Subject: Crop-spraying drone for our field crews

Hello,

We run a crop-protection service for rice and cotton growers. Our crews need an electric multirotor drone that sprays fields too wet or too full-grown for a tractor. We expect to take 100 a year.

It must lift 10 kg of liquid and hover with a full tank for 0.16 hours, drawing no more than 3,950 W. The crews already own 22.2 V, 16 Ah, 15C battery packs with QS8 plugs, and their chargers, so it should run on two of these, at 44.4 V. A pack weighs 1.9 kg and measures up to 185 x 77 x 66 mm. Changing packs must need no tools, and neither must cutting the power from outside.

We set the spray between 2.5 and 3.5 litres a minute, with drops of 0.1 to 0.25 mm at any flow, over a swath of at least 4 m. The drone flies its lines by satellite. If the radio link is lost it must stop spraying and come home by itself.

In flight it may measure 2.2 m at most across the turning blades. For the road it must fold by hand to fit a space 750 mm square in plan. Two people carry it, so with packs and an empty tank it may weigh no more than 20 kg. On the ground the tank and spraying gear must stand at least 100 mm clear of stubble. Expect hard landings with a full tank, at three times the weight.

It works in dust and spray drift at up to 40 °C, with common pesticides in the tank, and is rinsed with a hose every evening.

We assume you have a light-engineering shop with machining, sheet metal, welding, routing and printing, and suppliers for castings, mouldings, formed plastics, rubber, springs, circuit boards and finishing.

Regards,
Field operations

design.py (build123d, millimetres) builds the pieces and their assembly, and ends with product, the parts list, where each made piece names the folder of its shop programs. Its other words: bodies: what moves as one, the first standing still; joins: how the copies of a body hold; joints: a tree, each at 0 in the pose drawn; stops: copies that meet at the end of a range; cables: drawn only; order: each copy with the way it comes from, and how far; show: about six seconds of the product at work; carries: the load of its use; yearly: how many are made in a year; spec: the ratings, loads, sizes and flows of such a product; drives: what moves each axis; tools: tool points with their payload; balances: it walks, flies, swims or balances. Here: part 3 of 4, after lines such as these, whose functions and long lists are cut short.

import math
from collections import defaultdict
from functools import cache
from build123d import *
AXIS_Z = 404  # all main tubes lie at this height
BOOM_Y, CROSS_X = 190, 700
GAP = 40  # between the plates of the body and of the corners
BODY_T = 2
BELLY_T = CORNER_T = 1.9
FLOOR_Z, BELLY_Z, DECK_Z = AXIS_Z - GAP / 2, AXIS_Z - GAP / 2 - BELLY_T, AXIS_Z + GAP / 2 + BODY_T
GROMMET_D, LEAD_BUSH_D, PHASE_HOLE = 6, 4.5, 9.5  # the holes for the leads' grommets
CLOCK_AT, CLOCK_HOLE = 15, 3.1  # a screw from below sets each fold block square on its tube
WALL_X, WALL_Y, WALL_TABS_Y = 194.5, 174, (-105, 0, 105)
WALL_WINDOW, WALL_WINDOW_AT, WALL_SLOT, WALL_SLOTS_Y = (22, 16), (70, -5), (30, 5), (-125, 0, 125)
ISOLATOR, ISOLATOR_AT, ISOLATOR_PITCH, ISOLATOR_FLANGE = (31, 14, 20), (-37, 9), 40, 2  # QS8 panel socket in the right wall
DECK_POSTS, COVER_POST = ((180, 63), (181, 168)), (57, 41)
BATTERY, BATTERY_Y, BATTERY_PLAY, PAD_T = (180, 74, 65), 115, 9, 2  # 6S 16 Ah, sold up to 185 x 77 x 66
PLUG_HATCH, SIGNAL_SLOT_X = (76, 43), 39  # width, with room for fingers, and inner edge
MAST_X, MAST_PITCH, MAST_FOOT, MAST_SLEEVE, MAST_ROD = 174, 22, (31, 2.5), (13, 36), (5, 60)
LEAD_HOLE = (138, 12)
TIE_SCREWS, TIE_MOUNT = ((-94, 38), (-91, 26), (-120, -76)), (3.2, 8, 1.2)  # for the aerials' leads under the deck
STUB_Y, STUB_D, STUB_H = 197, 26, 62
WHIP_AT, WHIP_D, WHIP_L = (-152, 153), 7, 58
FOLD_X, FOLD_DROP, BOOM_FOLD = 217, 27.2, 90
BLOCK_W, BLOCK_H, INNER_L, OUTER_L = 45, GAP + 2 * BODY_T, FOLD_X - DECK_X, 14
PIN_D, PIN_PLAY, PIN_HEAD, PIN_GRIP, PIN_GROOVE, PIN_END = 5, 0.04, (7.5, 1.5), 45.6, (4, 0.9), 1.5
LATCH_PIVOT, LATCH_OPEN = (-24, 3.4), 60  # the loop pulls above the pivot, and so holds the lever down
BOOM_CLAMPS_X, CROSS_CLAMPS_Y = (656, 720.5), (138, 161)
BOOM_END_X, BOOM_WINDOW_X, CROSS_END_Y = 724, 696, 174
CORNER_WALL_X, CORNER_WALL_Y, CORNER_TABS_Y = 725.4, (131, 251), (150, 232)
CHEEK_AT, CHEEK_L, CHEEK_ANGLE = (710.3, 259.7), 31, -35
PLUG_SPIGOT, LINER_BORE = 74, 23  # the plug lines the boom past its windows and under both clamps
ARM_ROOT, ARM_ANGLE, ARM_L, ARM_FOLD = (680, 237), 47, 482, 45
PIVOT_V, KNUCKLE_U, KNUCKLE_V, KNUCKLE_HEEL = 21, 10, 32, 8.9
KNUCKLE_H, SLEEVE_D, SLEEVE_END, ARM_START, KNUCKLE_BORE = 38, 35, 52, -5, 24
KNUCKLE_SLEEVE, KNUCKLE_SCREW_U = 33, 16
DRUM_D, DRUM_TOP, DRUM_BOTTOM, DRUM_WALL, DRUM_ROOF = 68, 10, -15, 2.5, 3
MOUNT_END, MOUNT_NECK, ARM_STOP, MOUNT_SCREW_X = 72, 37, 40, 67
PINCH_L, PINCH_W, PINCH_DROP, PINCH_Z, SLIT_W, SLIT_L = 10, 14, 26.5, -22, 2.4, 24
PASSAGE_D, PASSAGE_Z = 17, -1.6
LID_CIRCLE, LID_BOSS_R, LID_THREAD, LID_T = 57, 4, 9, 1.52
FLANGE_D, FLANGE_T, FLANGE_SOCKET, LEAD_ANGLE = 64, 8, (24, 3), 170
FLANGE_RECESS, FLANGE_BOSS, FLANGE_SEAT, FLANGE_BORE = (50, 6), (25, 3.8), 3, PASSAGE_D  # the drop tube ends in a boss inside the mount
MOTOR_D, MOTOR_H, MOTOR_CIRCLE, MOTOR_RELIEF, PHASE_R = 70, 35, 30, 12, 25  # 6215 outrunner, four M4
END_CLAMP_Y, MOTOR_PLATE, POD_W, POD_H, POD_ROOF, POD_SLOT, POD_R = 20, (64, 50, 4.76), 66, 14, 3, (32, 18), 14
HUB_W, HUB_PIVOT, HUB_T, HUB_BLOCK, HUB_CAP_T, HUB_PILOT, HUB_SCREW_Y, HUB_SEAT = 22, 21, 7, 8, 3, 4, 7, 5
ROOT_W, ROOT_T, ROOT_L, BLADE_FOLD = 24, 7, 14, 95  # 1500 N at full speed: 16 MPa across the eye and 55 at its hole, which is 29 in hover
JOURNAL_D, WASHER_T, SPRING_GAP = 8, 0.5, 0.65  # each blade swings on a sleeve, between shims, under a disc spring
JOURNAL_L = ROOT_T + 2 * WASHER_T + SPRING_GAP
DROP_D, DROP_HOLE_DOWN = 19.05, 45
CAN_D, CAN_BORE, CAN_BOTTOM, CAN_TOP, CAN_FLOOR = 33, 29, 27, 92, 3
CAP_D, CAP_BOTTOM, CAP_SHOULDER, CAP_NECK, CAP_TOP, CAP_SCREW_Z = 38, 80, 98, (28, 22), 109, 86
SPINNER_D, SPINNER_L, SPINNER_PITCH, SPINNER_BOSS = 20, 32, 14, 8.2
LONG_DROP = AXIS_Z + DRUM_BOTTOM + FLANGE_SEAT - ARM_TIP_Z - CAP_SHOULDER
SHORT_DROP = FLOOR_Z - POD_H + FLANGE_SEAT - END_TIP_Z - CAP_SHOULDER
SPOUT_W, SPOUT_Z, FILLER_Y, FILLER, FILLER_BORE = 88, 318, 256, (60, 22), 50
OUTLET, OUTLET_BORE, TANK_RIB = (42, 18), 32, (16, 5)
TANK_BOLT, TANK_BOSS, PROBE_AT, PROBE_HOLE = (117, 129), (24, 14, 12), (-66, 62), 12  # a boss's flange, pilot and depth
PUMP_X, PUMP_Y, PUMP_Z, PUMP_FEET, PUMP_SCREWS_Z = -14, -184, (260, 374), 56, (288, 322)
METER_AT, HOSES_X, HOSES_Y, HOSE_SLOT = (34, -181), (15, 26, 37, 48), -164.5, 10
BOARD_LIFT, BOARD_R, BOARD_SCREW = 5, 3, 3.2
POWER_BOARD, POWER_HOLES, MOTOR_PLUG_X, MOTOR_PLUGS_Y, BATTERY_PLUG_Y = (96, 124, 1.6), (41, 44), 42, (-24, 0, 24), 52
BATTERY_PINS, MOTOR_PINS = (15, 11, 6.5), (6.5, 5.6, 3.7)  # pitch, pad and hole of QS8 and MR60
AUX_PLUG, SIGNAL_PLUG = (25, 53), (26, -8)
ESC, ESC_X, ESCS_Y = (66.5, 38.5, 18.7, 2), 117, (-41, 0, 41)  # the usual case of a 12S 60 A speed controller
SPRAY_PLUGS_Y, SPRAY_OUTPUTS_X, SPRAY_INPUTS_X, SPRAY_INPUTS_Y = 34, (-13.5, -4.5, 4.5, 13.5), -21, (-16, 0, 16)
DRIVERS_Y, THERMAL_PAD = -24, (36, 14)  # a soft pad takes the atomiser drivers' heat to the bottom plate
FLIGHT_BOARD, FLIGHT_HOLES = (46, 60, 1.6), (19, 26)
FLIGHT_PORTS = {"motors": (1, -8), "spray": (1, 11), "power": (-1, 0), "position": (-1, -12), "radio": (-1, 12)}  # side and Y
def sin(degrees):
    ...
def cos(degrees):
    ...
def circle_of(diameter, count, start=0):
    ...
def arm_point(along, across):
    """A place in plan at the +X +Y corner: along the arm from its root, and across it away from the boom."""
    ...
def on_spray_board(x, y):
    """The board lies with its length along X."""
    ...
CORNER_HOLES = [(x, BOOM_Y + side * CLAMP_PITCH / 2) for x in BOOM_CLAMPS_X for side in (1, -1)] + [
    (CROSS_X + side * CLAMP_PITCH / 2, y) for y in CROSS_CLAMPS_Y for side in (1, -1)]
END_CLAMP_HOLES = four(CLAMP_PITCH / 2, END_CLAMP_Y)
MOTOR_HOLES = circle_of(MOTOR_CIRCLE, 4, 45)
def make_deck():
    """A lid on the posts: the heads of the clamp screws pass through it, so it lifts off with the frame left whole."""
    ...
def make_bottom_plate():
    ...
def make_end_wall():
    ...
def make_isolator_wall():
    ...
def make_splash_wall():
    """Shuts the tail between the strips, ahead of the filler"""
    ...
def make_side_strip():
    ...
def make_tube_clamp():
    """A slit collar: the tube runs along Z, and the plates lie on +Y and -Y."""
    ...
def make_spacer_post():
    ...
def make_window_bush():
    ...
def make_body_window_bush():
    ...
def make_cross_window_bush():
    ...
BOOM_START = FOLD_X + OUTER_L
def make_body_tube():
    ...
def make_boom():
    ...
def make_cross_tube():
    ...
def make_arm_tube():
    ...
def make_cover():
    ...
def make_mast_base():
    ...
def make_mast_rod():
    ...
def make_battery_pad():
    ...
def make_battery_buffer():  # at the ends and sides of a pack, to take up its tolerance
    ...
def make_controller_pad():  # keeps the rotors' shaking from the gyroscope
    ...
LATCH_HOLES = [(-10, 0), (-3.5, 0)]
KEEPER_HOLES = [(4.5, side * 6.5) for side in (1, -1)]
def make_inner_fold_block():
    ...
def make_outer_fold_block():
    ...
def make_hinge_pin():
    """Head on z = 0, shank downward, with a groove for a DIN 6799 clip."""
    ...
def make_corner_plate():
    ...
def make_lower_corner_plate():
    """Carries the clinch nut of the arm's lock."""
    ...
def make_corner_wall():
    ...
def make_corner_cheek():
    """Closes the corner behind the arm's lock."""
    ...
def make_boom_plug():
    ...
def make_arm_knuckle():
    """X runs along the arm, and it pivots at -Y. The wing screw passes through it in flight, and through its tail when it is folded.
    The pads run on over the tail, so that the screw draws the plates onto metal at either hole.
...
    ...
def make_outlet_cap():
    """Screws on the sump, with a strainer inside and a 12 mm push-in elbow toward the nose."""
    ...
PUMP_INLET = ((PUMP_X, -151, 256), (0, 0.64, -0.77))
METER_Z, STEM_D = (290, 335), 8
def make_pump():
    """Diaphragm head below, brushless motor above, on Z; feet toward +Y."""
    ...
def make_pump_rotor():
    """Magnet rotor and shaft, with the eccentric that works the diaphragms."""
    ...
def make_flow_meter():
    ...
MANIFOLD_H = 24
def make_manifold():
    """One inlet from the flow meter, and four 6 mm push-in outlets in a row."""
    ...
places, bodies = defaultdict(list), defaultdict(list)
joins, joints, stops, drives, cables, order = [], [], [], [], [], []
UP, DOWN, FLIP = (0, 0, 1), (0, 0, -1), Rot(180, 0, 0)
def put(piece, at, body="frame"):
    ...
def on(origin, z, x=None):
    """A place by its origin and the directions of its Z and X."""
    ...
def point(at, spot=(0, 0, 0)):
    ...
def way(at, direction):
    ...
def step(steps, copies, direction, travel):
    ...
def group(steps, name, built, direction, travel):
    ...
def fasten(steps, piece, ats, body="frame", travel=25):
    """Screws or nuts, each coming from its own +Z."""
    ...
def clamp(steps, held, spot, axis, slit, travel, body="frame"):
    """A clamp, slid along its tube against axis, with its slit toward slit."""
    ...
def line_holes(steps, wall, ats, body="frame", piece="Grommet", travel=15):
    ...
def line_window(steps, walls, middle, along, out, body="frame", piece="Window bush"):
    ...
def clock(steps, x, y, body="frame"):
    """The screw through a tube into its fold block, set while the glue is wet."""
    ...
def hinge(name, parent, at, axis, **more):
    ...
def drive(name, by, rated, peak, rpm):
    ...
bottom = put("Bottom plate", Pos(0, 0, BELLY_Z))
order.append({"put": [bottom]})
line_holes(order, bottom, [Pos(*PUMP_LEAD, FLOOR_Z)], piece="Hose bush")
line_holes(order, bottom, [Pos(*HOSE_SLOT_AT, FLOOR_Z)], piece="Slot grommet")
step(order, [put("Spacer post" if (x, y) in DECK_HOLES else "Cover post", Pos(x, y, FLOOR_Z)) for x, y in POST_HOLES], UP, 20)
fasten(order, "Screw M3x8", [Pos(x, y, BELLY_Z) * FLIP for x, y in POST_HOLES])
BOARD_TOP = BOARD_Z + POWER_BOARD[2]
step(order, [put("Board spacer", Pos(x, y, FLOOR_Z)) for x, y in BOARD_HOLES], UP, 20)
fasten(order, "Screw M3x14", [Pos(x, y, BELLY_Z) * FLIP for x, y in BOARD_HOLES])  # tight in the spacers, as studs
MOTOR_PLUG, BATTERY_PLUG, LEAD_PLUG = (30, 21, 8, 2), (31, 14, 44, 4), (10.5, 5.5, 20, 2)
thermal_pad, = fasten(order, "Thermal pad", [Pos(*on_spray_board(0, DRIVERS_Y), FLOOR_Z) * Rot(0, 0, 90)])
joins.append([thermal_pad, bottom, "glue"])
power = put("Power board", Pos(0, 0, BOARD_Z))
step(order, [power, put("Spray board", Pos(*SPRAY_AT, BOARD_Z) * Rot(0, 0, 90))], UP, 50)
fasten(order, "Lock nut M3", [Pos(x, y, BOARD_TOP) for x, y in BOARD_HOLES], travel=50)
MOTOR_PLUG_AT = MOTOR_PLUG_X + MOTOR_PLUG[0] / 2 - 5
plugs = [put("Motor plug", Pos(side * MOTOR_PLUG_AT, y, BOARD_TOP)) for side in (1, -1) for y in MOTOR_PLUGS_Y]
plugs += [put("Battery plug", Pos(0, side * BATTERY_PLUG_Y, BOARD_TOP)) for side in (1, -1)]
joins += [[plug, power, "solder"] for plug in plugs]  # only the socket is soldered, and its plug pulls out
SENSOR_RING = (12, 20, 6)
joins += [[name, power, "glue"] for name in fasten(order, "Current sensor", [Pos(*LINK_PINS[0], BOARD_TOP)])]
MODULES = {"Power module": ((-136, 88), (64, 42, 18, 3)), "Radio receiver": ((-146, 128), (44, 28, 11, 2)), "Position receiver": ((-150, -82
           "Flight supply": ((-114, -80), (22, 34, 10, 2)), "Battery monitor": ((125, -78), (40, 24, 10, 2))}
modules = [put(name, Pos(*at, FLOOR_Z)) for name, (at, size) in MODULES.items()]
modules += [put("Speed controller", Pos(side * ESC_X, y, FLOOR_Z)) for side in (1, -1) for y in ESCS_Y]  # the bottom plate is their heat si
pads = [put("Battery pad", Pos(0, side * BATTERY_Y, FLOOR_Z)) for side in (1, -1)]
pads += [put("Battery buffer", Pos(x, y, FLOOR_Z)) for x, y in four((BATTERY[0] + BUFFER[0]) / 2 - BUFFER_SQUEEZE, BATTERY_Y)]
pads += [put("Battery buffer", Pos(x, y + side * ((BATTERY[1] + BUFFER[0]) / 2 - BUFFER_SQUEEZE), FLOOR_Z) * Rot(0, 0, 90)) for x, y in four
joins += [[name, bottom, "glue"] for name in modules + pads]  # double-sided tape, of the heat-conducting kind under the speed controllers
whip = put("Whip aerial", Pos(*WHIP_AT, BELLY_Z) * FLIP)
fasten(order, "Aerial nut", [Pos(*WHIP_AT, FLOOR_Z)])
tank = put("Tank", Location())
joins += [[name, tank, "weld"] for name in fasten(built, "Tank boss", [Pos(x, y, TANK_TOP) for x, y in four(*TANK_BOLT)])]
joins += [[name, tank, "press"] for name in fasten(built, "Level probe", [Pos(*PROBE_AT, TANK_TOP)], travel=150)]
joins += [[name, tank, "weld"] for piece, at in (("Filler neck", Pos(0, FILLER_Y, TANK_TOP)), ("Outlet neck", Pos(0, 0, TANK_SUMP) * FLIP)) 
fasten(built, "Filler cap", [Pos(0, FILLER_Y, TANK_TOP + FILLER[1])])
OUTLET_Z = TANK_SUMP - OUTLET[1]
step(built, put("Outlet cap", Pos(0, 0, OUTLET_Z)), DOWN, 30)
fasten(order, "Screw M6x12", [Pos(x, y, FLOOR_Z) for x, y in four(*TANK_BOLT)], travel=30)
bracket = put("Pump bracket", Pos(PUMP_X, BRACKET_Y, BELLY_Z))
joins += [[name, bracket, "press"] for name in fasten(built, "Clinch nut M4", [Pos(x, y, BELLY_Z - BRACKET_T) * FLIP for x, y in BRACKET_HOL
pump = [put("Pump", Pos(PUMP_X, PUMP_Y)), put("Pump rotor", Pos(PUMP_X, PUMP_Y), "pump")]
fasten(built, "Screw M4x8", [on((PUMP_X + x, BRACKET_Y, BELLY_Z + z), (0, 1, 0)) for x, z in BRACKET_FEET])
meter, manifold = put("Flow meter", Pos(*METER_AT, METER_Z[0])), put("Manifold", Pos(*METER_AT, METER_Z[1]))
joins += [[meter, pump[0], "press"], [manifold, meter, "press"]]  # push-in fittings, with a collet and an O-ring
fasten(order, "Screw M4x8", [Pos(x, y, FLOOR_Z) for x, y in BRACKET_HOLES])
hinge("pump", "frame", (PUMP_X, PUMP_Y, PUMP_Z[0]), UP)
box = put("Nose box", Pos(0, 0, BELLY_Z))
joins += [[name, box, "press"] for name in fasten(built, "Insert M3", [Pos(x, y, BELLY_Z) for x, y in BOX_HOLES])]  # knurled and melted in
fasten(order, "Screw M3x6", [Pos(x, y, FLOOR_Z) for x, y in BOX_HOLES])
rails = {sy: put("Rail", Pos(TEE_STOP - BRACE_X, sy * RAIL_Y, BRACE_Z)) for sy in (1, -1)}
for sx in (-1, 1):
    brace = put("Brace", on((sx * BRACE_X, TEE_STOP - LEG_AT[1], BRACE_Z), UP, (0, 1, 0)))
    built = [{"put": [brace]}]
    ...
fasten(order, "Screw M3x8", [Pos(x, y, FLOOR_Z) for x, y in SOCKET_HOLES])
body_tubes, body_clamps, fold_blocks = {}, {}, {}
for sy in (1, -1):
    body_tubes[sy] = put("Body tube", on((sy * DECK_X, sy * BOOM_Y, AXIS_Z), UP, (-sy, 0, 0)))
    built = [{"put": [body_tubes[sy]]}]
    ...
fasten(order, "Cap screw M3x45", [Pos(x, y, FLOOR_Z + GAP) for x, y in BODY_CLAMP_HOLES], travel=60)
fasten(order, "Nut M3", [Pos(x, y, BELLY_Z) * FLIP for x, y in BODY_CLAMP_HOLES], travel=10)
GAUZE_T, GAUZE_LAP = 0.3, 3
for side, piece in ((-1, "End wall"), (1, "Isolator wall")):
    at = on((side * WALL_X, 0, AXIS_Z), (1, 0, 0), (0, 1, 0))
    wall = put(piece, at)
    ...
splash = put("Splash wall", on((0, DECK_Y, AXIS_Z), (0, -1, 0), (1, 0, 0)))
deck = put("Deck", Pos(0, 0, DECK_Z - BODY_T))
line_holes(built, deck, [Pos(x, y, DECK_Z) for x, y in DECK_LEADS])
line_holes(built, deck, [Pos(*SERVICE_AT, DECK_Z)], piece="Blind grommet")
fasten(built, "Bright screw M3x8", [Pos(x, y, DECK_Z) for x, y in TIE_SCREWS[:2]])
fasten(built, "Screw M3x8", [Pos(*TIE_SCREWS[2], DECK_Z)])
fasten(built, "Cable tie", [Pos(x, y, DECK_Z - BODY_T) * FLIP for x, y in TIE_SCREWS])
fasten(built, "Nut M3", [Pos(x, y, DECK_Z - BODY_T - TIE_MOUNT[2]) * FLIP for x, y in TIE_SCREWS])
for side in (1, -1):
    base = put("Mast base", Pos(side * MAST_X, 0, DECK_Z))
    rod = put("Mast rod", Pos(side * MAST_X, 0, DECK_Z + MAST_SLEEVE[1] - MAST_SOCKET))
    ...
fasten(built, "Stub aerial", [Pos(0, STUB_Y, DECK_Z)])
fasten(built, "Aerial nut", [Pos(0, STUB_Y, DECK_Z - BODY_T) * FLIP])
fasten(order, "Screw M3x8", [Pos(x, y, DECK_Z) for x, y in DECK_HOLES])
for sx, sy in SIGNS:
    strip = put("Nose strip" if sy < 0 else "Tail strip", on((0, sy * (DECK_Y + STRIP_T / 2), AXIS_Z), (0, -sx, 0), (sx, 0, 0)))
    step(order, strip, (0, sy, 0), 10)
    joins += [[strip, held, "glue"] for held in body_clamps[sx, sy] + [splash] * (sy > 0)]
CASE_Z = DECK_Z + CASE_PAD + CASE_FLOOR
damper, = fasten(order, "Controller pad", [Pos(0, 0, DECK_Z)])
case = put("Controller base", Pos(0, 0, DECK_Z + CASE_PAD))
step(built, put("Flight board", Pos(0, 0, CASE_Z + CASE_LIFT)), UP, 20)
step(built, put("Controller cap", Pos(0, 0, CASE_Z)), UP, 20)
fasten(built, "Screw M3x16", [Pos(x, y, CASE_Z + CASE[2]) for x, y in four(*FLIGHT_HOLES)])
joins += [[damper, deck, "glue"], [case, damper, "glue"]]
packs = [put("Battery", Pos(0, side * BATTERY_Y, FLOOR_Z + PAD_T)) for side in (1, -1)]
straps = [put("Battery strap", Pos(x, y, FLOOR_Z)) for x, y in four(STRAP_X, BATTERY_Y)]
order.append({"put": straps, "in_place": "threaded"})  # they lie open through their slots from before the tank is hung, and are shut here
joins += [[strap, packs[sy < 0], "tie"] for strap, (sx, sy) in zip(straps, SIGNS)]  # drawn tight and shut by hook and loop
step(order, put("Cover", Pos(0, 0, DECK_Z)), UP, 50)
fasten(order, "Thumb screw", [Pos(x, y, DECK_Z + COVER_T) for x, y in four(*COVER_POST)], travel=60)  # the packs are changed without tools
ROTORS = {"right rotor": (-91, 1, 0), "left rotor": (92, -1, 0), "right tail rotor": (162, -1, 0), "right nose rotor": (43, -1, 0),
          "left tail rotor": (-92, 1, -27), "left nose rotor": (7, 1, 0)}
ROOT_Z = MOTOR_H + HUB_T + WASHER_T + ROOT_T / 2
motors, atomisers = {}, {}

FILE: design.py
def motor(steps, name, parent, seat):
    """The outrunner on its seat; its bell is the rotor's body."""
    spun = Pos(seat.position) * Rot(0, 0, ROTORS[name][0])
    parts = [put(piece, seat, parent) for piece in ("Motor base", "Motor stator", "Motor winding")]
    parts += [put(piece, spun, name) for piece in ("Motor bell", "Motor magnets", "Motor shaft")]
    for z in BEARINGS_Z:
        parts += [put("Motor bearing outer ring", seat * Pos(0, 0, z), parent), put("Motor bearing inner ring", spun * Pos(0, 0, z), name)]
    step(steps, parts, UP, 20)
    hinge(name, parent, point(seat), UP)
    drive(name, [parts[1], parts[4]], 1.4, 2.3, 5500)  # hover: 43 N at 4000 rpm and 1.2 N m; full speed: 83 N and 2.2 N m
    motors[name] = (parent, seat, spun)


def propeller(name):
    spun, (angle, hand, swung) = motors[name][2], ROTORS[name]
    hub = put("Hub", spun * Pos(0, 0, MOTOR_H), name)
    step(order, hub, UP, 20)
    fasten(order, "Cap screw M3x12", [spun * Pos(x, y, MOTOR_H + HUB_SEAT) for x, y in HUB_HOLES], name)
    pivots = [spun * Rot(0, 0, turn) * Pos(HUB_PIVOT, 0, ROOT_Z) for turn in (0, 180)]
    fasten(order, "Blade sleeve", [at * Pos(0, 0, -ROOT_T / 2 - WASHER_T) for at in pivots], name)
    washers = fasten(order, "Blade washer", [at * Pos(0, 0, -ROOT_T / 2 - WASHER_T) for at in pivots], name)
    for k, at in enumerate(pivots):
        joint, turn = f"{name} blade {k + 1}", swung * k
        copy = put("Left blade" if hand > 0 else "Right blade", at * Rot(0, 0, turn), joint)
        step(order, copy, UP, 20)
        hinge(joint, name, point(at), UP, range=[-BLADE_FOLD - turn, BLADE_FOLD - turn], holds_by=[washers[k], copy])
        stops.extend({"joint": joint, "at": side * BLADE_FOLD - turn, "between": [copy, hub]} for side in (1, -1))
    fasten(order, "Blade washer", [at * Pos(0, 0, ROOT_T / 2) for at in pivots], name)
    fasten(order, "Disc spring", [at * Pos(0, 0, ROOT_T / 2 + WASHER_T) for at in pivots], name)
    step(order, put("Hub cap", spun * Pos(0, 0, MOTOR_H + HUB_T + JOURNAL_L), name), UP, 20)
    fasten(order, "Screw M4x18", [at * Pos(0, 0, ROOT_T / 2 + WASHER_T + SPRING_GAP + HUB_CAP_T) for at in pivots], name)


def atomiser(steps, name, parent, under, piece, length):
    """Flange, drop tube and cap are screwed under a mount. The hose is drawn out below the cap and pushed into its valve, and then the can goes up."""
    tip = under * Pos(0, 0, FLANGE_SEAT - length - CAP_SHOULDER)
    head = tip * Rot(0, 0, LEAD_ANGLE - 90)
    flange = put("Drop flange", under, parent)
    built = [{"put": [flange]}]
    line_holes(built, flange, [under * Pos(0, 0, FLANGE_BOSS[1])], parent, "Hose bush")
    line_holes(built, flange, [under * Pos(*LEAD_SPOT)], parent, "Lead bush")
    drop = put(piece, head * on((0, 0, CAP_SHOULDER + length), (-1, 0, 0), DOWN), parent)
    step(built, drop, DOWN, 25)
    line_holes(built, drop, [head * on((0, -DROP_D / 2, CAP_SHOULDER + length - DROP_HOLE_DOWN), (0, -1, 0))], parent)
    cap = put("Atomiser cap", head, parent)
    step(built, cap, DOWN, 20)
    group(steps, f"{name} column", built, DOWN, 25)
    fasten(steps, "Cap screw M3x14", [under * Pos(x, y, -FLANGE_T) * FLIP for x, y in circle_of(LID_CIRCLE, 4, 45)], parent, 30)
    can = put("Atomiser can", head, parent)
    built = [{"put": [can]}]
    spinner = [put("Atomiser motor", head, parent), put("Atomiser rotor", head, name)]
    step(built, spinner, UP, 90)
    fasten(built, "Cap screw M2x6", [head * Pos(x, y, CAN_BOTTOM) * FLIP for x, y in SPINNER_HOLES], parent)
    pipe = put("Feed pipe", head, parent)
    step(built, pipe, UP, 75)
    union, = fasten(built, "Hose union", [head * Pos(FEED_END[0], 0, FEED_END[1])], parent)
    joins.append([union, pipe, "press"])  # a push-in collet
    guard = put("Disc guard", head, parent)
    step(built, guard, DOWN, 40)
    step(built, put("Atomiser disc", head, name), DOWN, 40)
    step(built, put("Nose nut", head, name), DOWN, 15)
    plug = put("Atomiser plug", under * Pos(*LEAD_SPOT, -FLANGE_T - LEAD_PLUG[2]) * Rot(0, 0, LEAD_ANGLE + 90), parent)
    step(steps, plug, DOWN, 25)
    group(steps, name, built, DOWN, 70)
    fasten(steps, "Cap screw M3x5", [head * on((0, CAP_D / 2, CAP_SCREW_Z), (0, 1, 0))], parent)
    joins.extend([[pipe, can, "glue"], [guard, can, "glue"], [drop, cap, "glue"], [drop, flange, "glue"]])  # the plug hangs in its lead
    hinge(name, parent, point(tip), UP)
    drive(name, spinner, 0.012, 0.019, 12000)  # the peak is its driver's 2 A. 0.5 L/min at 10000 rpm to 1 L/min at 6000: drops of 0.12 to 0.2
    atomisers[name] = (parent, under, head, length)


# ---- End frames and arms
LOCK_OUT = 61 * 360
arms = {}

for sx, end in ((1, "right"), (-1, "left")):
    frame = f"{end} boom fold"
    cross = put("Cross tube", on((sx * CROSS_X, -sx * CROSS_END_Y, AXIS_Z), (-sx, 0, 0), (0, sx, 0)), frame)
    built = [{"put": [cross]}]

    # End rotor head
    centre = Pos(sx * CROSS_X, 0, AXIS_Z) * Rot(0, 0, 90 - 90 * sx)
    for y in (END_CLAMP_Y, *CROSS_CLAMPS_Y):
        for sy in (1, -1):
            clamp(built, cross, (sx * CROSS_X, sy * y), (0, sy, 0), (-sx, 0, 0), CROSS_END_Y + 10 - y, frame)
    for out in (DOWN, (sx, 0, 0)):
        line_window(built, [cross], (sx * CROSS_X, 0, AXIS_Z), (0, 1, 0), out, frame, "Cross window bush")
    plate = centre * Pos(0, 0, GAP / 2)
    seat = put("Motor plate", plate, frame)
    head = [{"put": [seat]}]
    line_holes(head, seat, [plate * Pos(PHASE_R, 0) * FLIP], frame, "Long grommet")
    motor(head, f"{end} rotor", frame, plate * Pos(0, 0, MOTOR_PLATE[2]))
    fasten(head, "Screw M4x10", [plate * Pos(x, y) * FLIP for x, y in MOTOR_HOLES], frame)
    group(built, f"{end} motor", head, UP, 20)
    step(built, put("End pod", centre * Pos(0, 0, -GAP / 2), frame), DOWN, 20)
    fasten(built, "Clamp screw", [centre * Pos(x, y, -GAP / 2 - POD_ROOF) * FLIP for x, y in END_CLAMP_HOLES], frame, 70)
    under = Pos(sx * CROSS_X, 0, FLOOR_Z - POD_H)
    atomiser(built, f"{end} atomiser", frame, under * Rot(0, 0, -45 * sx), "Short drop tube", SHORT_DROP)

    # Corners
    blocks, outer_clamps = {}, {}
    for sy in (1, -1):
        boom = put("Boom", on((sx * BOOM_START, sy * BOOM_Y, AXIS_Z), UP, (sx, 0, 0)), frame)
        fold = on((sx * FOLD_X, sy * BOOM_Y, AXIS_Z), UP, (sx, 0, 0))
        blocks[sy] = put("Outer fold block", fold, frame)
        plug = put("Boom plug", on((sx * BOOM_END_X, sy * BOOM_Y, AXIS_Z), (sx, 0, 0), UP), frame)
        side_built = [{"put": [boom]}]
        step(side_built, blocks[sy], (-sx, 0, 0), 40)
        clock(side_built, sx * (BOOM_START + CLOCK_AT), sy * BOOM_Y, frame)
        for x in BOOM_CLAMPS_X:
            outer_clamps[sy] = clamp(side_built, boom, (sx * x, sy * BOOM_Y), (sx, 0, 0), (0, -sy, 0), BOOM_END_X + 10 - x, frame)
        step(side_built, plug, (sx, 0, 0), PLUG_SPIGOT + 10)
        for side in (1, -1):
            line_window(side_built, [boom], (sx * BOOM_WINDOW_X, sy * BOOM_Y, AXIS_Z), (1, 0, 0), (0, side, 0), frame)
        step(side_built, put("Latch keeper", fold * Pos(0, 0, BLOCK_H / 2), frame), UP, 10)
        fasten(side_built, "Screw M3x6", [fold * Pos(x, y, BLOCK_H / 2 + 1.5) for x, y in KEEPER_HOLES], frame)
        step(side_built, put("Corner wall", on((sx * CORNER_WALL_X, sy * BOOM_Y, AXIS_Z), (1, 0, 0), (0, sy, 0)), frame), (sx, 0, 0), 35)
        group(built, f"{end} boom {len(blocks)}", side_built, (0, sy, 0), 30)
        joins += [[blocks[sy], boom, "glue"], [plug, boom, "glue"]]
        lower, upper = (on((sx * CROSS_X, sy * BOOM_Y, AXIS_Z + side * (GAP + CORNER_T) / 2), (0, 0, sx * sy), (sx, 0, 0)) for side in (-1, 1))
        nut_plate = put("Lower corner plate", lower, frame)
        side_built = [{"put": [nut_plate]}]
        x, y = arm_point(0, PIVOT_V)
        joins += [[name, nut_plate, "press"] for name in fasten(side_built, "Clinch nut M5", [Pos(sx * x, sy * y, FLOOR_Z - CORNER_T) * FLIP], frame)]
        group(built, f"{end} lower plate {len(blocks)}", side_built, DOWN, 15)
        run = (sx * cos(CHEEK_ANGLE), sy * sin(CHEEK_ANGLE), 0)
        step(built, put("Corner cheek", on((sx * CHEEK_AT[0], sy * CHEEK_AT[1], AXIS_Z), (run[1], -run[0], 0), run), frame), UP, 45)
        step(built, put("Corner plate", upper, frame), UP, 15)
        fasten(built, "Clamp screw", [Pos(sx * x, sy * y, AXIS_Z + GAP / 2 + CORNER_T) for x, y in CORNER_HOLES], frame, 60)
        fasten(built, "Lock nut M3", [Pos(sx * x, sy * y, FLOOR_Z - CORNER_T) * FLIP for x, y in CORNER_HOLES], frame, 10)
    group(order, f"{end} frame", built, (sx, 0, 0), 30)

    # Fold pins and latches; the clamps are drawn up with a bar through both hinges. To fold a frame, the empty aircraft is set on a stand and the frame is held
    latches = {}
    for sy, corner in ((1, "tail"), (-1, "nose")):
        pin = on((sx * FOLD_X, sy * (BOOM_Y - BLOCK_W / 2), AXIS_Z - FOLD_DROP), (0, -sy, 0), DOWN)
        pin = pin * Pos(0, 0, -BLOCK_W) * FLIP
        step(order, put("Hinge pin", pin), (0, sy, 0), 55)
        step(order, put("Pin clip", pin * Pos(0, 0, -PIN_GRIP - 0.8) * Rot(0, 0, 180)), way(pin, (1, 0, 0)), 12)
        top = on((sx * FOLD_X, sy * BOOM_Y, AXIS_Z + BLOCK_H / 2), UP, (sx, 0, 0))
        latch = f"{end} {corner} latch"
        pair = [put("Latch base", top), put("Latch lever", top, latch)]
        step(order, pair, UP, 15)
        fasten(order, "Screw M3x6", [top * Pos(x, y, 1.5) for x, y in LATCH_HOLES])
        hinge(latch, "frame", point(top, (LATCH_PIVOT[0], 0, LATCH_PIVOT[1])), (0, -sx, 0), range=[0, LATCH_OPEN], holds_by=pair)
        latches[latch] = pair[1]
    hinge(frame, "frame", (sx * FOLD_X, BOOM_Y, AXIS_Z - FOLD_DROP), (0, sx, 0), range=[0, BOOM_FOLD], lifted=True,
          after={latch: LATCH_OPEN for latch in latches}, holds_by=[latches[latch], f"Latch keeper-{len(places['Latch keeper'])}"])
    stops.append({"joint": frame, "at": BOOM_FOLD, "between": [blocks[1], fold_blocks[sx, 1]]})

    # Arms; a corner's screws are drawn up for good once its pin and wing screw are in
    for sy, corner in ((1, "tail"), (-1, "nose")):
        arm, rotor, lock = (f"{end} {corner} {what}" for what in ("arm", "rotor", "lock"))
        along = Vector(-sx * cos(ARM_ANGLE), sy * sin(ARM_ANGLE), 0)
        root = Vector(sx * ARM_ROOT[0], sy * ARM_ROOT[1], AXIS_Z)
        knuckle_at, mount_at = on(root, (0, 0, -sx * sy), along), on(root + along * ARM_L, UP, along)
        knuckle = put("Arm knuckle", knuckle_at, arm)
        built = [{"put": [knuckle]}]
        for turn in (0, 180):
            bush, = fasten(built, "Pivot bush", [knuckle_at * Pos(0, -PIVOT_V) * Rot(turn, 0, 0) * Pos(0, 0, KNUCKLE_H / 2)], arm, 15)
            joins.append([bush, knuckle, "press"])
        arm_tube = put("Arm tube", knuckle_at * Pos(ARM_START, 0), arm)
        step(built, arm_tube, tuple(along), 65)
        fasten(built, "Screw M3x4", [knuckle_at * on((KNUCKLE_SCREW_U, KNUCKLE_SLEEVE / 2, 0), (0, 1, 0))], arm)
        mount = put("Nose mount" if sy < 0 else "Tail mount", mount_at, arm)
        head = [{"put": [mount]}]
        line_holes(head, mount, [mount_at * on((-ARM_STOP, 0, PASSAGE_Z), (-1, 0, 0))], arm, "Cable bush", 45)
        line_holes(head, mount, [mount_at * Pos(PHASE_R, 0, DRUM_TOP - DRUM_ROOF) * FLIP], arm, "Long grommet", 30)
        group(built, f"{arm} mount", head, tuple(along), 40)
        fasten(built, "Screw M3x4", [mount_at * on((-MOUNT_SCREW_X, -SLEEVE_D / 2, 0), (0, -1, 0))], arm)
        fasten(built, "Cap screw M3x14", [mount_at * on((-MOUNT_SCREW_X, -PINCH_W / 2, PINCH_Z), (0, -1, 0))], arm)
        joins += [[arm_tube, knuckle, "glue"], [mount, arm_tube, "clamp"]]
        motor(built, rotor, arm, mount_at * Pos(0, 0, DRUM_TOP))
        fasten(built, "Screw M4x8", [mount_at * Pos(x, y, DRUM_TOP - DRUM_ROOF) * FLIP for x, y in MOTOR_HOLES], arm, 35)
        under = mount_at * Pos(0, 0, DRUM_BOTTOM)
        if sy < 0:
            atomiser(built, f"{end} nose atomiser", arm, under * Rot(0, 0, 45 + 45 * sx), "Long drop tube", LONG_DROP)
        else:
            step(built, put("Mount lid", under, arm), DOWN, 25)
            fasten(built, "Screw M3x8", [under * Pos(x, y, -LID_T) * FLIP for x, y in circle_of(LID_CIRCLE, 4, 45)], arm)
        group(order, arm, built, tuple(along), 85)
        pivot, bolt = (Pos(sx * x, sy * y, AXIS_Z + GAP / 2 + CORNER_T) for x, y in (arm_point(0, -PIVOT_V), arm_point(0, PIVOT_V)))
        fasten(order, "Washer M5", [pivot], frame, 15)
        pivot = pivot * Pos(0, 0, 1)
        step(order, put("Hinge pin", pivot, frame), UP, 55)
        clip = pivot * Rot(0, 0, 90 - 90 * sx) * Pos(0, 0, -PIN_GRIP - 0.8)
        step(order, put("Pin clip", clip, frame), way(clip, (-1, 0, 0)), 12)
        screw, = fasten(order, "Wing screw", [bolt * Rot(0, 0, -30)], lock, 60)
        clear = {f"{end} rotor": 90}  # the end rotor's blade is turned away from over the screw
        joints.append({"name": lock, "type": "screw", "on": frame, "moves": lock, "at": point(bolt), "axis": UP, "pitch": 0.8, "range": [0, LOCK_OUT], "comes_out": True, "after": clear})
        across = (90 - ROTORS[rotor][0] + 90) % 180 - 90  # turns the blades square to the booms
        hinge(arm, frame, point(pivot), (0, 0, sx * sy), range=[0, ARM_FOLD], after={**clear, lock: LOCK_OUT, rotor: across}, holds_by=[screw, knuckle])
        stops.append({"joint": arm, "at": 0, "between": [knuckle, outer_clamps[sy]]})
        arms[end, corner] = (sx, sy, arm, mount_at, across)

for name in ROTORS:
    propeller(name)
joints.sort(key=lambda joint: ("fold" not in joint["name"], "arm" not in joint["name"], "blade" in joint["name"]))


# ================================================================ Cables and hoses
# 44.4 V, 90 A in hover and 210 A with all six motors at peak torque (the packs give 240): two 6S packs, through 8 AWG leads and QS8 plugs, to the power board.
# Their series link runs through a 250 A fuse, the current sensor and the isolator, an anti-spark loop key in the right wall that is pulled without tools.
# The key goes in last, with the cover shut, and comes out first; without it every rail is dead.
#   Rotor motors: power board, MR60 plug, 12 AWG lead with the throttle signal (35 A peak), speed controller on the bottom plate, sleeved loom
#   (3 x 14 AWG PTFE, 41 A peak) through boom and arm, and the motor's three 14 AWG leads. Staggered 3.5 bullets at both ends of a loom pass every bush.
#   A short in a loom trips only its own speed controller.
#   Pump: power board (3 A fuse), lead with its pulse signal, the pump's own controller.
# 12 V, 10 A: power module (5 A fuse) to the spray board. Its four drivers each limit an atomiser motor to 2 A (1.3 at work) and trip on a short; XT30 plugs.
# 5 V, 3 A: flight supply, on a 2 A fuse of its own, to the flight board and from there to both receivers and the battery monitor. The power module's 5 V
#   stands by through a diode. The spray board makes its own for flow meter and level probe.
# Signals: flight board to power board (six rotors and the pump), spray board, position receiver (two antennas; corrections and a second command link on the
#   stub aerial above the deck), radio receiver (whip) and battery monitor (twelve cells, two thermistors, the current sensor).
#   The monitor's two cell inputs are isolated from each other and from its supply, so that the balance leads don't bridge the fuse and the key.
# Fail-safes: if the link is lost, the pump stops and the aircraft hovers, flies home and lands by satellite; a low or hot cell brings it home likewise.
#   Only the transmitter's guarded cut switch, a landing or the isolator stops the rotors. There are no brakes, encoders or stop button.
# The three boards are conformally coated, and their plugs are greased.
# Liquid: tank, strainer, pump, flow meter, manifold, and four hoses, with no joint in the body, to the valves on the feed pipes; 2 to 4 L/min in all.
# A boom fold draws 43 of each loom, lead and hose out of the body, where each lies in a bight with 50 or more to spare.
LOOM_D, HOSE_D, LEAD_D, PHASE_D = 6.5, 6, 3, 3.5
WIRE, HOSE = "black rubber", "#2c2f33 plastic"


def cable(diameter, finish, *runs):
    """runs: (body, corners) in turn. Each corner is rounded to a little over three diameters."""
    corners = [(body, Vector(*spot)) for body, spots in runs for spot in spots]
    ways = [(b[1] - a[1]).normalized() for a, b in zip(corners, corners[1:])]
    through = [(*corners[0], ways[0])]
    for (body, corner), before, after in zip(corners[1:], ways, ways[1:]):
        reach = 3.2 * diameter * math.tan(math.radians(before.get_angle(after)) / 2)
        through += [(body, corner - before * reach, before), (body, corner + after * reach, after)] if reach > 1.5 else [(body, corner, (before + after).normalized())]
    through.append((*corners[-1], ways[-1]))
    cables.append({"d": diameter, "finish": finish, "through": [[body, [round(v, 2) for v in spot], [round(v, 4) for v in heading]] for body, spot, heading in through]})


def local(at, *spots):
    return [point(at, spot) for spot in spots]


def to_arm(end, corner, out, up):
    """Along the boom, out of its window and into the arm; out and up are the cable's place in the tubes."""
    sx, sy, arm, mount, across = arms[end, corner]
    y = BOOM_Y + out
    turn = (ARM_ROOT[0] + (ARM_ROOT[1] - y) / math.tan(math.radians(ARM_ANGLE)) - out / sin(ARM_ANGLE), y)
    x_in, y_in = arm_point(SLEEVE_END, -out)
    return [(f"{end} boom fold", [(sx * (FOLD_X + 90), sy * y, AXIS_Z + up), (sx * turn[0], sy * turn[1], AXIS_Z + up)]), (arm, [(sx * x_in, sy * y_in, AXIS_Z + up)])]


def to_cross_tube(end, corner, out, up, *onward):
    sx, sy = arms[end, corner][:2]
    y = sy * (BOOM_Y + out)
    return (f"{end} boom fold", [(sx * (FOLD_X + 90), y, AXIS_Z + up), (sx * (CROSS_X + out), y, AXIS_Z + up), (sx * (CROSS_X + out), sy * 120, AXIS_Z + up), *onward])


PLUG_Z, LANE_Z, TOP_LANE_Z = BOARD_TOP + MOTOR_PLUG[2] / 2, AXIS_Z + 11, AXIS_Z + 17
ESC_IN, ESC_OUT, ESC_Z = ESC_X - ESC[0] / 2, ESC_X + ESC[0] / 2, FLOOR_Z + 14
SPLICE_X, SPLICE_Y, BUNDLE = -90, 40, (2.2, -4.2)  # where a motor's leads plug into the loom: in the arm, in the cross tube, and their place in the arm
PHASES = circle_of(4.1, 3)


def module_top(name, dx=0, dy=0):
    (x, y), size = MODULES[name]
    return (x + dx, y + dy, FLOOR_Z + size[2])


def down_to(z, spot):
    """The last two corners of a lead that drops from its lane onto a plug."""
    return [(*spot[:2], z), spot]


for sx, end in ((1, "right"), (-1, "left")):
    def in_bight(y, lane, sy, across, z, out, up):
        """From a speed controller along the end wall, back across the bay, and into the body tube."""
        return ("frame", [(sx * ESC_OUT, y, ESC_Z), (sx * lane, y, ESC_Z), (sx * lane, sy * across, z), (sx * 100, sy * across, z),
                          (sx * 136.5, sy * 160, AXIS_Z + up), (sx * 136.5, sy * (BOOM_Y + out), AXIS_Z + up)])

    # Supply leads to the three speed controllers of this side, and looms to their motors
    nose, tail = arms[end, "nose"], arms[end, "tail"]
    for y in MOTOR_PLUGS_Y:
        cable(LOOM_D, WIRE, ("frame", [(sx * (MOTOR_PLUG_AT + MOTOR_PLUG[0] / 2), y, PLUG_Z), (sx * ESC_IN, 1.2 * y, PLUG_Z)]))
    splice = [(SPLICE_X - 25, sx * BUNDLE[0], BUNDLE[1]), (SPLICE_X, sx * BUNDLE[0], BUNDLE[1])]
    cable(LOOM_D, WIRE, in_bight(ESCS_Y[0], 171.5, -1, 88, AXIS_Z + 1, 1, -3.5), *to_arm(end, "nose", 1, -3.5), (nose[2], local(nose[3], (-200, 0, -3.5), *splice)))
    cable(LOOM_D, WIRE, in_bight(ESCS_Y[2], 171.5, 1, 88, AXIS_Z + 6, 0, -3.5), *to_arm(end, "tail", 0, -3.5), (tail[2], local(tail[3], (-200, 0, -3.5), *splice)))
    cable(LOOM_D, WIRE, in_bight(ESCS_Y[1], 188, 1, 97, AXIS_Z + 14, 0, 3.5), to_cross_tube(end, "tail", 0, 3.5, (sx * CROSS_X, 70, AXIS_Z), (sx * CROSS_X, SPLICE_Y, AXIS_Z)))

    # The motors' own leads
    for k, (dx, dy) in enumerate(PHASES):
        for arm, mount in (nose[2:4], tail[2:4]):
            y, z = sx * BUNDLE[0] + dy, BUNDLE[1] - dx
            cable(PHASE_D, WIRE, (arm, local(mount, (PHASE_R + dx, dy, DRUM_TOP + 6.2), (PHASE_R + dx, dy, z), (0, sx * 11 + dy, z), (-28, y, z), (SPLICE_X, y, z))))
        x, z = sx * (CROSS_X + PHASE_R + dx), AXIS_Z - dx
        cable(PHASE_D, WIRE, (f"{end} boom fold", [(x, dy + 0.2, AXIS_Z + GAP / 2 + MOTOR_PLATE[2] + 6.2), (x, dy + 0.2, z), (sx * (CROSS_X + dy * 0.8), dy + 0.2, z), (sx * (CROSS_X + dy * 0.8), SPLICE_Y, z)]))

    # Hoses from the manifold to the feed pipes, and leads from the spray board to the atomisers' plugs. Each has its place (out, up) in the boom
    for k, name in enumerate((f"{end} nose atomiser", f"{end} atomiser")):
        (hose_out, hose_up), (lead_out, lead_up) = ((1, 3.5), (6.5, 0)) if k == 0 else ((-5, -1.5), (-4.5, 4))
        parent, under, head, length = atomisers[name]
        feed, plug = point(head, (FEED_END[0], 0, FEED_END[1] + UNION_TOP)), point(under, (*LEAD_SPOT, -FLANGE_T))
        loop, hole = under * Rot(0, 0, LEAD_ANGLE), FLANGE_SEAT - DROP_HOLE_DOWN
        down = [*local(loop, (0, 0, -18), (3.5, 0, hole - 4)), feed]
        hose_x, z = HOSES_X[1 + (sx > 0) if k == 0 else 3 * (sx > 0)], AXIS_Z + (10 if k == 0 else -6)
        hose = ("frame", [(hose_x, HOSES_Y, METER_Z[1] + MANIFOLD_H), (hose_x, HOSES_Y, z + 5 * k), (sx * 80, -160, z), (sx * 105, -160, z), (sx * 105, -106, z), (sx * 149, -106, z),
                          (sx * (137.5 - hose_out), -165, AXIS_Z + hose_up), (sx * (137.5 - hose_out), -BOOM_Y - hose_out, AXIS_Z + hose_up)])
        socket, apart = on_spray_board(SPRAY_OUTPUTS_X[k + 2 * (sx < 0)], -SPRAY_PLUGS_Y), 3.5 * k
        lead = [(*socket, BOARD_TOP), (*socket, AXIS_Z + (6 + apart if sx > 0 else 8))]
        lead += [(165 + apart, 62, AXIS_Z + 7.5 + apart), (158 + apart, 25, TOP_LANE_Z)] if sx > 0 else [(160, 74 + apart, AXIS_Z + 12), (135, 72 + apart, TOP_LANE_Z), (100, 68 + apart, TOP_LANE_Z), (-110 - apart, 68 + apart, TOP_LANE_Z)]
        lead += [(sx * (112 + apart), -66 + apart, TOP_LANE_Z), (sx * (168 + apart), -72 + apart, TOP_LANE_Z), (sx * (168 + apart), -128 - apart, TOP_LANE_Z)]
        lead = ("frame", [*lead, (sx * (138 - 1.4 * lead_out), -140 - apart, TOP_LANE_Z), (sx * (138 - 1.4 * lead_out), -172, AXIS_Z + lead_up), (sx * (138 - 1.4 * lead_out), -BOOM_Y - lead_out, AXIS_Z + lead_up)])
        if k == 0:
            cable(HOSE_D, HOSE, hose, *to_arm(end, "nose", hose_out, hose_up), (parent, [*local(nose[3], (-150, 0, hose_up), (-80, 0, 3), (-30, 0, 3)), (*feed[:2], AXIS_Z + 3), *down]))
            bend = local(nose[3], (-200, -sx * 6, -1), (-80, -sx * 4.8, -1.5)) + (local(nose[3], (-27, -4.8, -1.5), (-15, -15, -1.5)) if sx > 0 else [])
            cable(LEAD_D, WIRE, lead, *to_arm(end, "nose", lead_out, lead_up), (parent, [*bend, (*plug[:2], AXIS_Z - 1.5), plug]))
        else:
            cable(HOSE_D, HOSE, hose, to_cross_tube(end, "nose", hose_out, hose_up, (feed[0], -60, AXIS_Z + 4), (*feed[:2], AXIS_Z + 4), *down))
            x = sx * CROSS_X - 3.5
            cable(LEAD_D, WIRE, lead, to_cross_tube(end, "nose", lead_out, lead_up, (sx * (CROSS_X + 2), -105, AXIS_Z + 7), (sx * (CROSS_X + 7), -80, AXIS_Z), (x, -50, AXIS_Z - 4), (x, -6, AXIS_Z - 4), (x, -6, AXIS_Z - 26), (*plug[:2], AXIS_Z - 26), plug))
        reach, foot = math.hypot(*LEAD_SPOT), FLANGE_SEAT - length
        cable(2.5, "#6b6f72 rubber", (parent, [*local(loop, (reach, 0, -FLANGE_T - LEAD_PLUG[2]), (reach, 0, hole - 13), (10, 25, hole - 15), (-29, 23, hole + 2), (-29, 0, hole + 7),
                                                        (-2, 0, hole - 1.6), (-6.8, 0, hole - 17), (-6.8, 0, hole - 24), (-6.8, 0, foot)),
                                                 point(head, (0, 0, CAN_BOTTOM + CAN_FLOOR + SPINNER_L + 2))]))

    # Satellite antenna leads, down the masts
    hole = (sx * LEAD_HOLE[0], LEAD_HOLE[1])
    cable(LEAD_D, WIRE, ("frame", [(sx * MAST_X, 19, PUCK_Z), (sx * MAST_X, 18, PUCK_Z - 6), (sx * (MAST_X - 2), 5, PUCK_Z - 24), (sx * (MAST_X - 8), 6, DECK_Z + 32), (*hole, DECK_Z + 10), (*hole, LANE_Z - 2),
                                   *([(100, 33, LANE_Z + 2), (-20, 33, LANE_Z + 2), (-110, 30, LANE_Z + 2)] if sx > 0 else []), *down_to(LANE_Z - 2, module_top("Position receiver", -8 * sx, 10))]))

PACK_TOP = FLOOR_Z + PAD_T + BATTERY[2]
for side in (1, -1):  # battery leads, and balance and thermistor leads, whose plugs lie in the hatches
    for x, finish in ((BATTERY_PINS[0] / 2, "red rubber"), (-BATTERY_PINS[0] / 2, WIRE)):
        cable(6, finish, ("frame", [(side * x, side * BATTERY_PLUG_Y, BOARD_TOP + BATTERY_PLUG[2]), (side * x, side * BATTERY_PLUG_Y, PACK_TOP + 7), (side * x, side * (BATTERY_Y - 15), PACK_TOP + 2.5)]))
    cable(LEAD_D, "#b8b8b0 rubber", ("frame", [(24, side * (BATTERY_Y - BATTERY[1] / 2), DECK_Z + 10), (24, side * 62, DECK_Z + 10), (24, side * 62, AXIS_Z + 3), (75, side * 62, AXIS_Z + 3),
                                               *([(78, -52, AXIS_Z + 3)] if side > 0 else []), *down_to(AXIS_Z + 3, module_top("Battery monitor", -15 + 3 * side, 3 + 5 * side))]))
LINK_BACK, LINK_LANE_Z = WALL_X + BODY_T / 2 - ISOLATOR[2], AXIS_Z + ISOLATOR_AT[1]
for side, pin in zip((1, -1), LINK_PINS):  # the series link, out to the isolator and back
    y = ISOLATOR_AT[0] + side * BATTERY_PINS[0] / 2
    cable(6, "red rubber", ("frame", [(*pin, BOARD_TOP), (*pin, LINK_LANE_Z), (COVER_POST[0], -28 + 5 * side, LINK_LANE_Z), (120, y, LINK_LANE_Z), (LINK_BACK, y, LINK_LANE_Z)]))
cable(2, WIRE, ("frame", [(SENSOR_RING[1] / 2 - 2, LINK_PINS[0][1] - 5, BOARD_TOP + SENSOR_RING[2]), (SENSOR_RING[1] / 2 - 2, LINK_PINS[0][1] - 5, AXIS_Z), (30, -32, AXIS_Z), (50, -52, AXIS_Z - 1),
                          (80, -67, AXIS_Z - 1), *down_to(AXIS_Z - 1, module_top("Battery monitor", -14, 3))]))  # current sensor
PORT_Z, PORT_X, SLOT_X = CASE_Z + CASE_POST + 2, FLIGHT_BOARD[0] / 2, SIGNAL_SLOT_X - 1
FLOW_PLUG, LINK_PLUG, LEVEL_PLUG = ((*on_spray_board(SPRAY_INPUTS_X, y), BOARD_TOP) for y in SPRAY_INPUTS_Y)
LINK_Z = LANE_Z - 1
LINKS = {"motors": [(*SIGNAL_PLUG, AXIS_Z - 3), (*SIGNAL_PLUG, BOARD_TOP)], "spray": [(90, 22, LINK_Z), *down_to(LINK_Z, LINK_PLUG)],
         "power": [(-80, -8, LINK_Z), *down_to(LINK_Z, module_top("Flight supply", 4, 10))], "position": [(-70, -22, LINK_Z - 4), *down_to(LINK_Z, module_top("Position receiver", 15, 11))],
         "radio": [(-100, 18, LINK_Z), (-130, 66, AXIS_Z + 1), *down_to(AXIS_Z, module_top("Radio receiver", -14, -10))]}
for name, (side, y) in FLIGHT_PORTS.items():  # from the flight board, down through the deck
    run = [(side * PORT_X, y, PORT_Z), (side * SLOT_X, y, PORT_Z), (side * SLOT_X, y, LINK_Z + (name == "motors")), *LINKS[name]]
    for apart, finish in ((1.1, "red rubber"), (-1.1, "#b8b8b0 rubber")):
        cable(2, finish, ("frame", [(x, y + apart, z) for x, y, z in run]))
for y, onward in ((3.3, [(-90, 8, LINK_Z + 5), *down_to(LINK_Z + 5, module_top("Power module", 14, -16))]),  # standby 5 V
                  (-3.3, [(0, -2, AXIS_Z + 5), (80, 4, AXIS_Z + 6), (110, -10, AXIS_Z + 3), *down_to(AXIS_Z + 3, module_top("Battery monitor", 8, 6))])):  # battery monitor
    cable(2, WIRE, ("frame", [(-PORT_X, y, PORT_Z), (-SLOT_X, y, PORT_Z), (-SLOT_X, y, onward[0][2]), *onward]))
for plug, onward in (((-AUX_PLUG[0], AUX_PLUG[1]), [(-85, 54, LANE_Z + 1), *down_to(LANE_Z + 1, module_top("Power module", 26, -15))]),
                     ((AUX_PLUG[0], -AUX_PLUG[1]), [(10, -72, LANE_Z + 1), (-85, -72, LANE_Z + 1), *down_to(LANE_Z - 4, module_top("Flight supply", 4, 0))])):  # to the two supplies
    cable(4, "red rubber", ("frame", [(*plug, BOARD_TOP), (*plug, LANE_Z + 1), *onward]))
cable(4, "red rubber", ("frame", [*down_to(LANE_Z + 1, module_top("Power module", 8, -9))[::-1], (-95, 72, LANE_Z + 1), (-60, 72, AXIS_Z + 7), (95, 72, AXIS_Z + 1),
                                  *down_to(AXIS_Z + 1, (*on_spray_board(0, SPRAY_PLUGS_Y), BOARD_TOP))]))  # 12 V to the spray board
cable(4, WIRE, ("frame", [(-AUX_PLUG[0], -AUX_PLUG[1], BOARD_TOP), (-AUX_PLUG[0], -AUX_PLUG[1], AXIS_Z + 3), (-96.5, -54, AXIS_Z + 3), (-96.5, -170, AXIS_Z + 3),
                          (PUMP_X, -170, AXIS_Z + 3), (PUMP_X, -170, PUMP_Z[1])]))  # to the pump
METER_LEAD_X = sum(HOSES_X[1:3]) / 2
cable(2.5, WIRE, ("frame", [(METER_AT[0] + 12, METER_AT[1], sum(METER_Z) / 2), (METER_AT[0] + 16, METER_AT[1] + 1, sum(METER_Z) / 2 + 8), (47, -178, METER_Z[1] + 20), (METER_LEAD_X, -174, 366), (METER_LEAD_X, HOSES_Y, 375),
                            (METER_LEAD_X, HOSES_Y, TOP_LANE_Z), (97, -168, TOP_LANE_Z), (97, -20, TOP_LANE_Z), (150, 45, LINK_Z), *down_to(LINK_Z, FLOW_PLUG)]))  # flow meter
cable(2.5, WIRE, ("frame", [(*PROBE_AT, BELLY_Z + 8), (*PROBE_AT, AXIS_Z + 8), (-40, 67, AXIS_Z + 12), (100, 66, AXIS_Z + 8), *down_to(AXIS_Z + 6, LEVEL_PLUG)]))  # level probe
cable(2.5, WIRE, ("frame", [(-3.2, STUB_Y, DECK_Z - 5), (-97, STUB_Y, DECK_Z - 5), (-97, 90, DECK_Z - 5), (-100, 60, LANE_Z - 6), (-124, -50, LANE_Z - 6), *down_to(LANE_Z - 4, module_top("Position receiver", 0, 14))]))  # stub aerial

cable(2.5, WIRE, ("frame", [(*WHIP_AT, FLOOR_Z + 3), (*WHIP_AT, AXIS_Z + 4), *down_to(AXIS_Z + 4, module_top("Radio receiver", -12, 4))]))  # whip aerial
cable(12, "white plastic", ("frame", [PUMP_INLET[0], tuple(Vector(PUMP_INLET[0]) + Vector(PUMP_INLET[1]) * 20), (0, -52, OUTLET_Z - 12), (0, -26, OUTLET_Z - 12)]))  # suction hose

if __name__ == "__main__":
    assembly = Compound(children=[
        *[at * make_deck() for at in places["Deck"]],  # Deck
        *[at * make_bottom_plate() for at in places["Bottom plate"]],  # Bottom plate
        *[at * make_end_wall() for at in places["End wall"]],  # End wall
        *[at * make_isolator_wall() for at in places["Isolator wall"]],  # Isolator wall
        *[at * make_splash_wall() for at in places["Splash wall"]],  # Splash wall
        *[at * make_side_strip() for at in places["Nose strip"]],  # Nose strip
        *[at * make_side_strip() for at in places["Tail strip"]],  # Tail strip
        *[at * make_tube_clamp() for at in places["Tube clamp"]],  # Tube clamp
        *[at * make_spacer_post() for at in places["Spacer post"]],  # Spacer post
        *[at * make_body_tube() for at in places["Body tube"]],  # Body tube
        *[at * make_body_window_bush() for at in places["Body window bush"]],  # Body window bush
        *[at * make_cross_window_bush() for at in places["Cross window bush"]],  # Cross window bush
        *[at * make_window_bush() for at in places["Window bush"]],  # Window bush
        *[at * make_cover() for at in places["Cover"]],  # Cover
        *[at * make_mast_base() for at in places["Mast base"]],  # Mast base
        *[at * make_mast_rod() for at in places["Mast rod"]],  # Mast rod
        *[at * make_battery_pad() for at in places["Battery pad"]],  # Battery pad
        *[at * make_battery_buffer() for at in places["Battery buffer"]],  # Battery buffer
        *[at * make_inner_fold_block() for at in places["Inner fold block"]],  # Inner fold block
        *[at * make_outer_fold_block() for at in places["Outer fold block"]],  # Outer fold block
        *[at * make_hinge_pin() for at in places["Hinge pin"]],  # Hinge pin
        *[at * make_boom() for at in places["Boom"]],  # Boom
        *[at * make_cross_tube() for at in places["Cross tube"]],  # Cross tube
        *[at * make_corner_plate() for at in places["Corner plate"]],  # Corner plate
        *[at * make_lower_corner_plate() for at in places["Lower corner plate"]],  # Lower corner plate
        *[at * make_corner_wall() for at in places["Corner wall"]],  # Corner wall
        *[at * make_corner_cheek() for at in places["Corner cheek"]],  # Corner cheek
        *[at * make_boom_plug() for at in places["Boom plug"]],  # Boom plug
        *[at * make_arm_knuckle() for at in places["Arm knuckle"]],  # Arm knuckle
        *[at * make_pivot_bush() for at in places["Pivot bush"]],  # Pivot bush
        *[at * make_arm_tube() for at in places["Arm tube"]],  # Arm tube
        *[at * make_arm_mount() for at in places["Nose mount"]],  # Nose mount
        *[at * make_arm_mount() for at in places["Tail mount"]],  # Tail mount
        *[at * make_mount_lid() for at in places["Mount lid"]],  # Mount lid
        *[at * make_drop_flange() for at in places["Drop flange"]],  # Drop flange
        *[at * make_motor_plate() for at in places["Motor plate"]],  # Motor plate
        *[at * make_end_pod() for at in places["End pod"]],  # End pod
        *[at * make_hub() for at in places["Hub"]],  # Hub
        *[at * make_hub_cap() for at in places["Hub cap"]],  # Hub cap
        *[at * make_blade_sleeve() for at in places["Blade sleeve"]],  # Blade sleeve
        *[at * make_left_blade() for at in places["Left blade"]],  # Left blade
        *[at * make_right_blade() for at in places["Right blade"]],  # Right blade
        *[at * make_long_drop_tube() for at in places["Long drop tube"]],  # Long drop tube
        *[at * make_short_drop_tube() for at in places["Short drop tube"]],  # Short drop tube
        *[at * make_atomiser_cap() for at in places["Atomiser cap"]],  # Atomiser cap
        *[at * make_atomiser_can() for at in places["Atomiser can"]],  # Atomiser can
        *[at * make_feed_pipe() for at in places["Feed pipe"]],  # Feed pipe
        *[at * make_atomiser_disc() for at in places["Atomiser disc"]],  # Atomiser disc
        *[at * make_disc_guard() for at in places["Disc guard"]],  # Disc guard
        *[at * make_nose_nut() for at in places["Nose nut"]],  # Nose nut
        *[at * make_leg_socket() for at in places["Leg socket"]],  # Leg socket
        *[at * make_leg() for at in places["Leg"]],  # Leg
        *[at * make_brace() for at in places["Brace"]],  # Brace
        *[at * make_rail() for at in places["Rail"]],  # Rail
        *[at * make_leg_tee() for at in places["Leg tee"]],  # Leg tee
        *[at * make_rail_tee() for at in places["Rail tee"]],  # Rail tee
        *[at * make_tank() for at in places["Tank"]],  # Tank
        *[at * make_pump_bracket() for at in places["Pump bracket"]],  # Pump bracket
        *[at * make_nose_box() for at in places["Nose box"]],  # Nose box
        *[at * make_power_board() for at in places["Power board"]],  # Power board
        *[at * make_spray_board() for at in places["Spray board"]],  # Spray board
        *[at * make_flight_board() for at in places["Flight board"]],  # Flight board
        *[at * make_controller_base() for at in places["Controller base"]],  # Controller base
        *[at * make_controller_cap() for at in places["Controller cap"]],  # Controller cap
        *[at * make_controller_pad() for at in places["Controller pad"]],  # Controller pad
        *[at * make_motor_base() for at in places["Motor base"]],  # Motor base
        *[at * make_motor_stator() for at in places["Motor stator"]],  # Motor stator
        *[at * make_motor_winding() for at in places["Motor winding"]],  # Motor winding
        *[at * make_motor_bell() for at in places["Motor bell"]],  # Motor bell
        *[at * make_motor_magnets() for at in places["Motor magnets"]],  # Motor magnets
        *[at * make_motor_shaft() for at in places["Motor shaft"]],  # Motor shaft
        *[at * make_ring(10.8, 16, 5) for at in places["Motor bearing outer ring"]],  # Motor bearing outer ring
        *[at * make_ring(8, 10.6, 5) for at in places["Motor bearing inner ring"]],  # Motor bearing inner ring
        *[at * make_block(*ESC) for at in places["Speed controller"]],  # Speed controller
        *[at * make_block(*THERMAL_PAD, BOARD_LIFT, 1) for at in places["Thermal pad"]],  # Thermal pad
        *[at * make_spinner_motor() for at in places["Atomiser motor"]],  # Atomiser motor
        *[at * make_spinner_rotor() for at in places["Atomiser rotor"]],  # Atomiser rotor
        *[at * make_block(*LEAD_PLUG) for at in places["Atomiser plug"]],  # Atomiser plug
        *[at * make_block(*MOTOR_PLUG) for at in places["Motor plug"]],  # Motor plug
        *[at * make_block(*BATTERY_PLUG) for at in places["Battery plug"]],  # Battery plug
        *[at * make_block(*BATTERY, 6) for at in places["Battery"]],  # Battery
        *[at * make_strap() for at in places["Battery strap"]],  # Battery strap
        *[at * make_block(*MODULES["Power module"][1]) for at in places["Power module"]],  # Power module
        *[at * make_block(*MODULES["Position receiver"][1]) for at in places["Position receiver"]],  # Position receiver
        *[at * make_block(*MODULES["Radio receiver"][1]) for at in places["Radio receiver"]],  # Radio receiver
        *[at * make_block(*MODULES["Flight supply"][1]) for at in places["Flight supply"]],  # Flight supply
        *[at * make_block(*MODULES["Battery monitor"][1]) for at in places["Battery monitor"]],  # Battery monitor
        *[at * make_ring(*SENSOR_RING) for at in places["Current sensor"]],  # Current sensor
        *[at * make_isolator_socket() for at in places["Isolator socket"]],  # Isolator socket
        *[at * make_isolator_key() for at in places["Isolator key"]],  # Isolator key
        *[at * make_block(WALL_WINDOW[0] + 2 * GAUZE_LAP, WALL_WINDOW[1] + 2 * GAUZE_LAP, GAUZE_T, 6) for at in places["Window gauze"]],  # Window gauze
        *[at * make_block(WALL_SLOT[0] + 2 * GAUZE_LAP, WALL_SLOT[1] + 2 * GAUZE_LAP, GAUZE_T, 4) for at in places["Slot gauze"]],  # Slot gauze
        *[at * make_puck() for at in places["Satellite antenna"]],  # Satellite antenna
        *[at * make_aerial(STUB_D, STUB_H) for at in places["Stub aerial"]],  # Stub aerial
        *[at * make_aerial(WHIP_D, WHIP_L) for at in places["Whip aerial"]],  # Whip aerial
        *[at * make_aerial_nut() for at in places["Aerial nut"]],  # Aerial nut
        *[at * make_pump() for at in places["Pump"]],  # Pump
        *[at * make_pump_rotor() for at in places["Pump rotor"]],  # Pump rotor
        *[at * make_flow_meter() for at in places["Flow meter"]],  # Flow meter
        *[at * make_manifold() for at in places["Manifold"]],  # Manifold
        *[at * make_level_probe() for at in places["Level probe"]],  # Level probe
        *[at * make_tank_neck(*FILLER, FILLER_BORE) for at in places["Filler neck"]],  # Filler neck
        *[at * make_tank_neck(*OUTLET, OUTLET_BORE) for at in places["Outlet neck"]],  # Outlet neck
        *[at * make_filler_cap() for at in places["Filler cap"]],  # Filler cap
        *[at * make_outlet_cap() for at in places["Outlet cap"]],  # Outlet cap
        *[at * make_tank_boss() for at in places["Tank boss"]],  # Tank boss
        *[at * make_foot() for at in places["Foot"]],  # Foot
        *[at * make_latch_base() for at in places["Latch base"]],  # Latch base
        *[at * make_latch_lever() for at in places["Latch lever"]],  # Latch lever
        *[at * make_latch_keeper() for at in places["Latch keeper"]],  # Latch keeper
        *[at * make_grommet(PASSAGE_D, 9) for at in places["Cable bush"]],  # Cable bush
        *[at * make_grommet(FLANGE_BORE, 3) for at in places["Hose bush"]],  # Hose bush
        *[at * make_grommet(LEAD_BUSH_D, FLANGE_T - 0.5) for at in places["Lead bush"]],  # Lead bush
        *[at * make_grommet(GROMMET_D, BODY_T, 0.7) for at in places["Grommet"]],  # Grommet
        *[at * make_disc_spring() for at in places["Disc spring"]],  # Disc spring
        *[at * make_grommet(PHASE_HOLE, 4.5) for at in places["Long grommet"]],  # Long grommet
        *[at * make_slot_grommet() for at in places["Slot grommet"]],  # Slot grommet
        *[at * make_blind_grommet() for at in places["Blind grommet"]],  # Blind grommet
        *[at * make_ring(*TIE_MOUNT) for at in places["Cable tie"]],  # Cable tie
        *[at * make_hose_union() for at in places["Hose union"]],  # Hose union
        *[at * make_ring(JOURNAL_D + 0.2, 17, WASHER_T) for at in places["Blade washer"]],  # Blade washer
        *[at * make_wing_screw() for at in places["Wing screw"]],  # Wing screw
        *[at * make_thumb_screw() for at in places["Thumb screw"]],  # Thumb screw
        *[at * make_hex_spacer(BOARD_LIFT) for at in places["Board spacer"]],  # Board spacer
        *[at * make_hex_spacer(GAP) for at in places["Cover post"]],  # Cover post
        *[at * make_screw("ISO4762", 3, 50) for at in places["Clamp screw"]],  # Clamp screw
        *[at * make_screw("ISO7380", 3, 4) for at in places["Screw M3x4"]],  # Screw M3x4
        *[at * make_screw("ISO7380", 3, 6) for at in places["Screw M3x6"]],  # Screw M3x6
        *[at * make_screw("ISO7380", 3, 8) for at in places["Screw M3x8"]],  # Screw M3x8
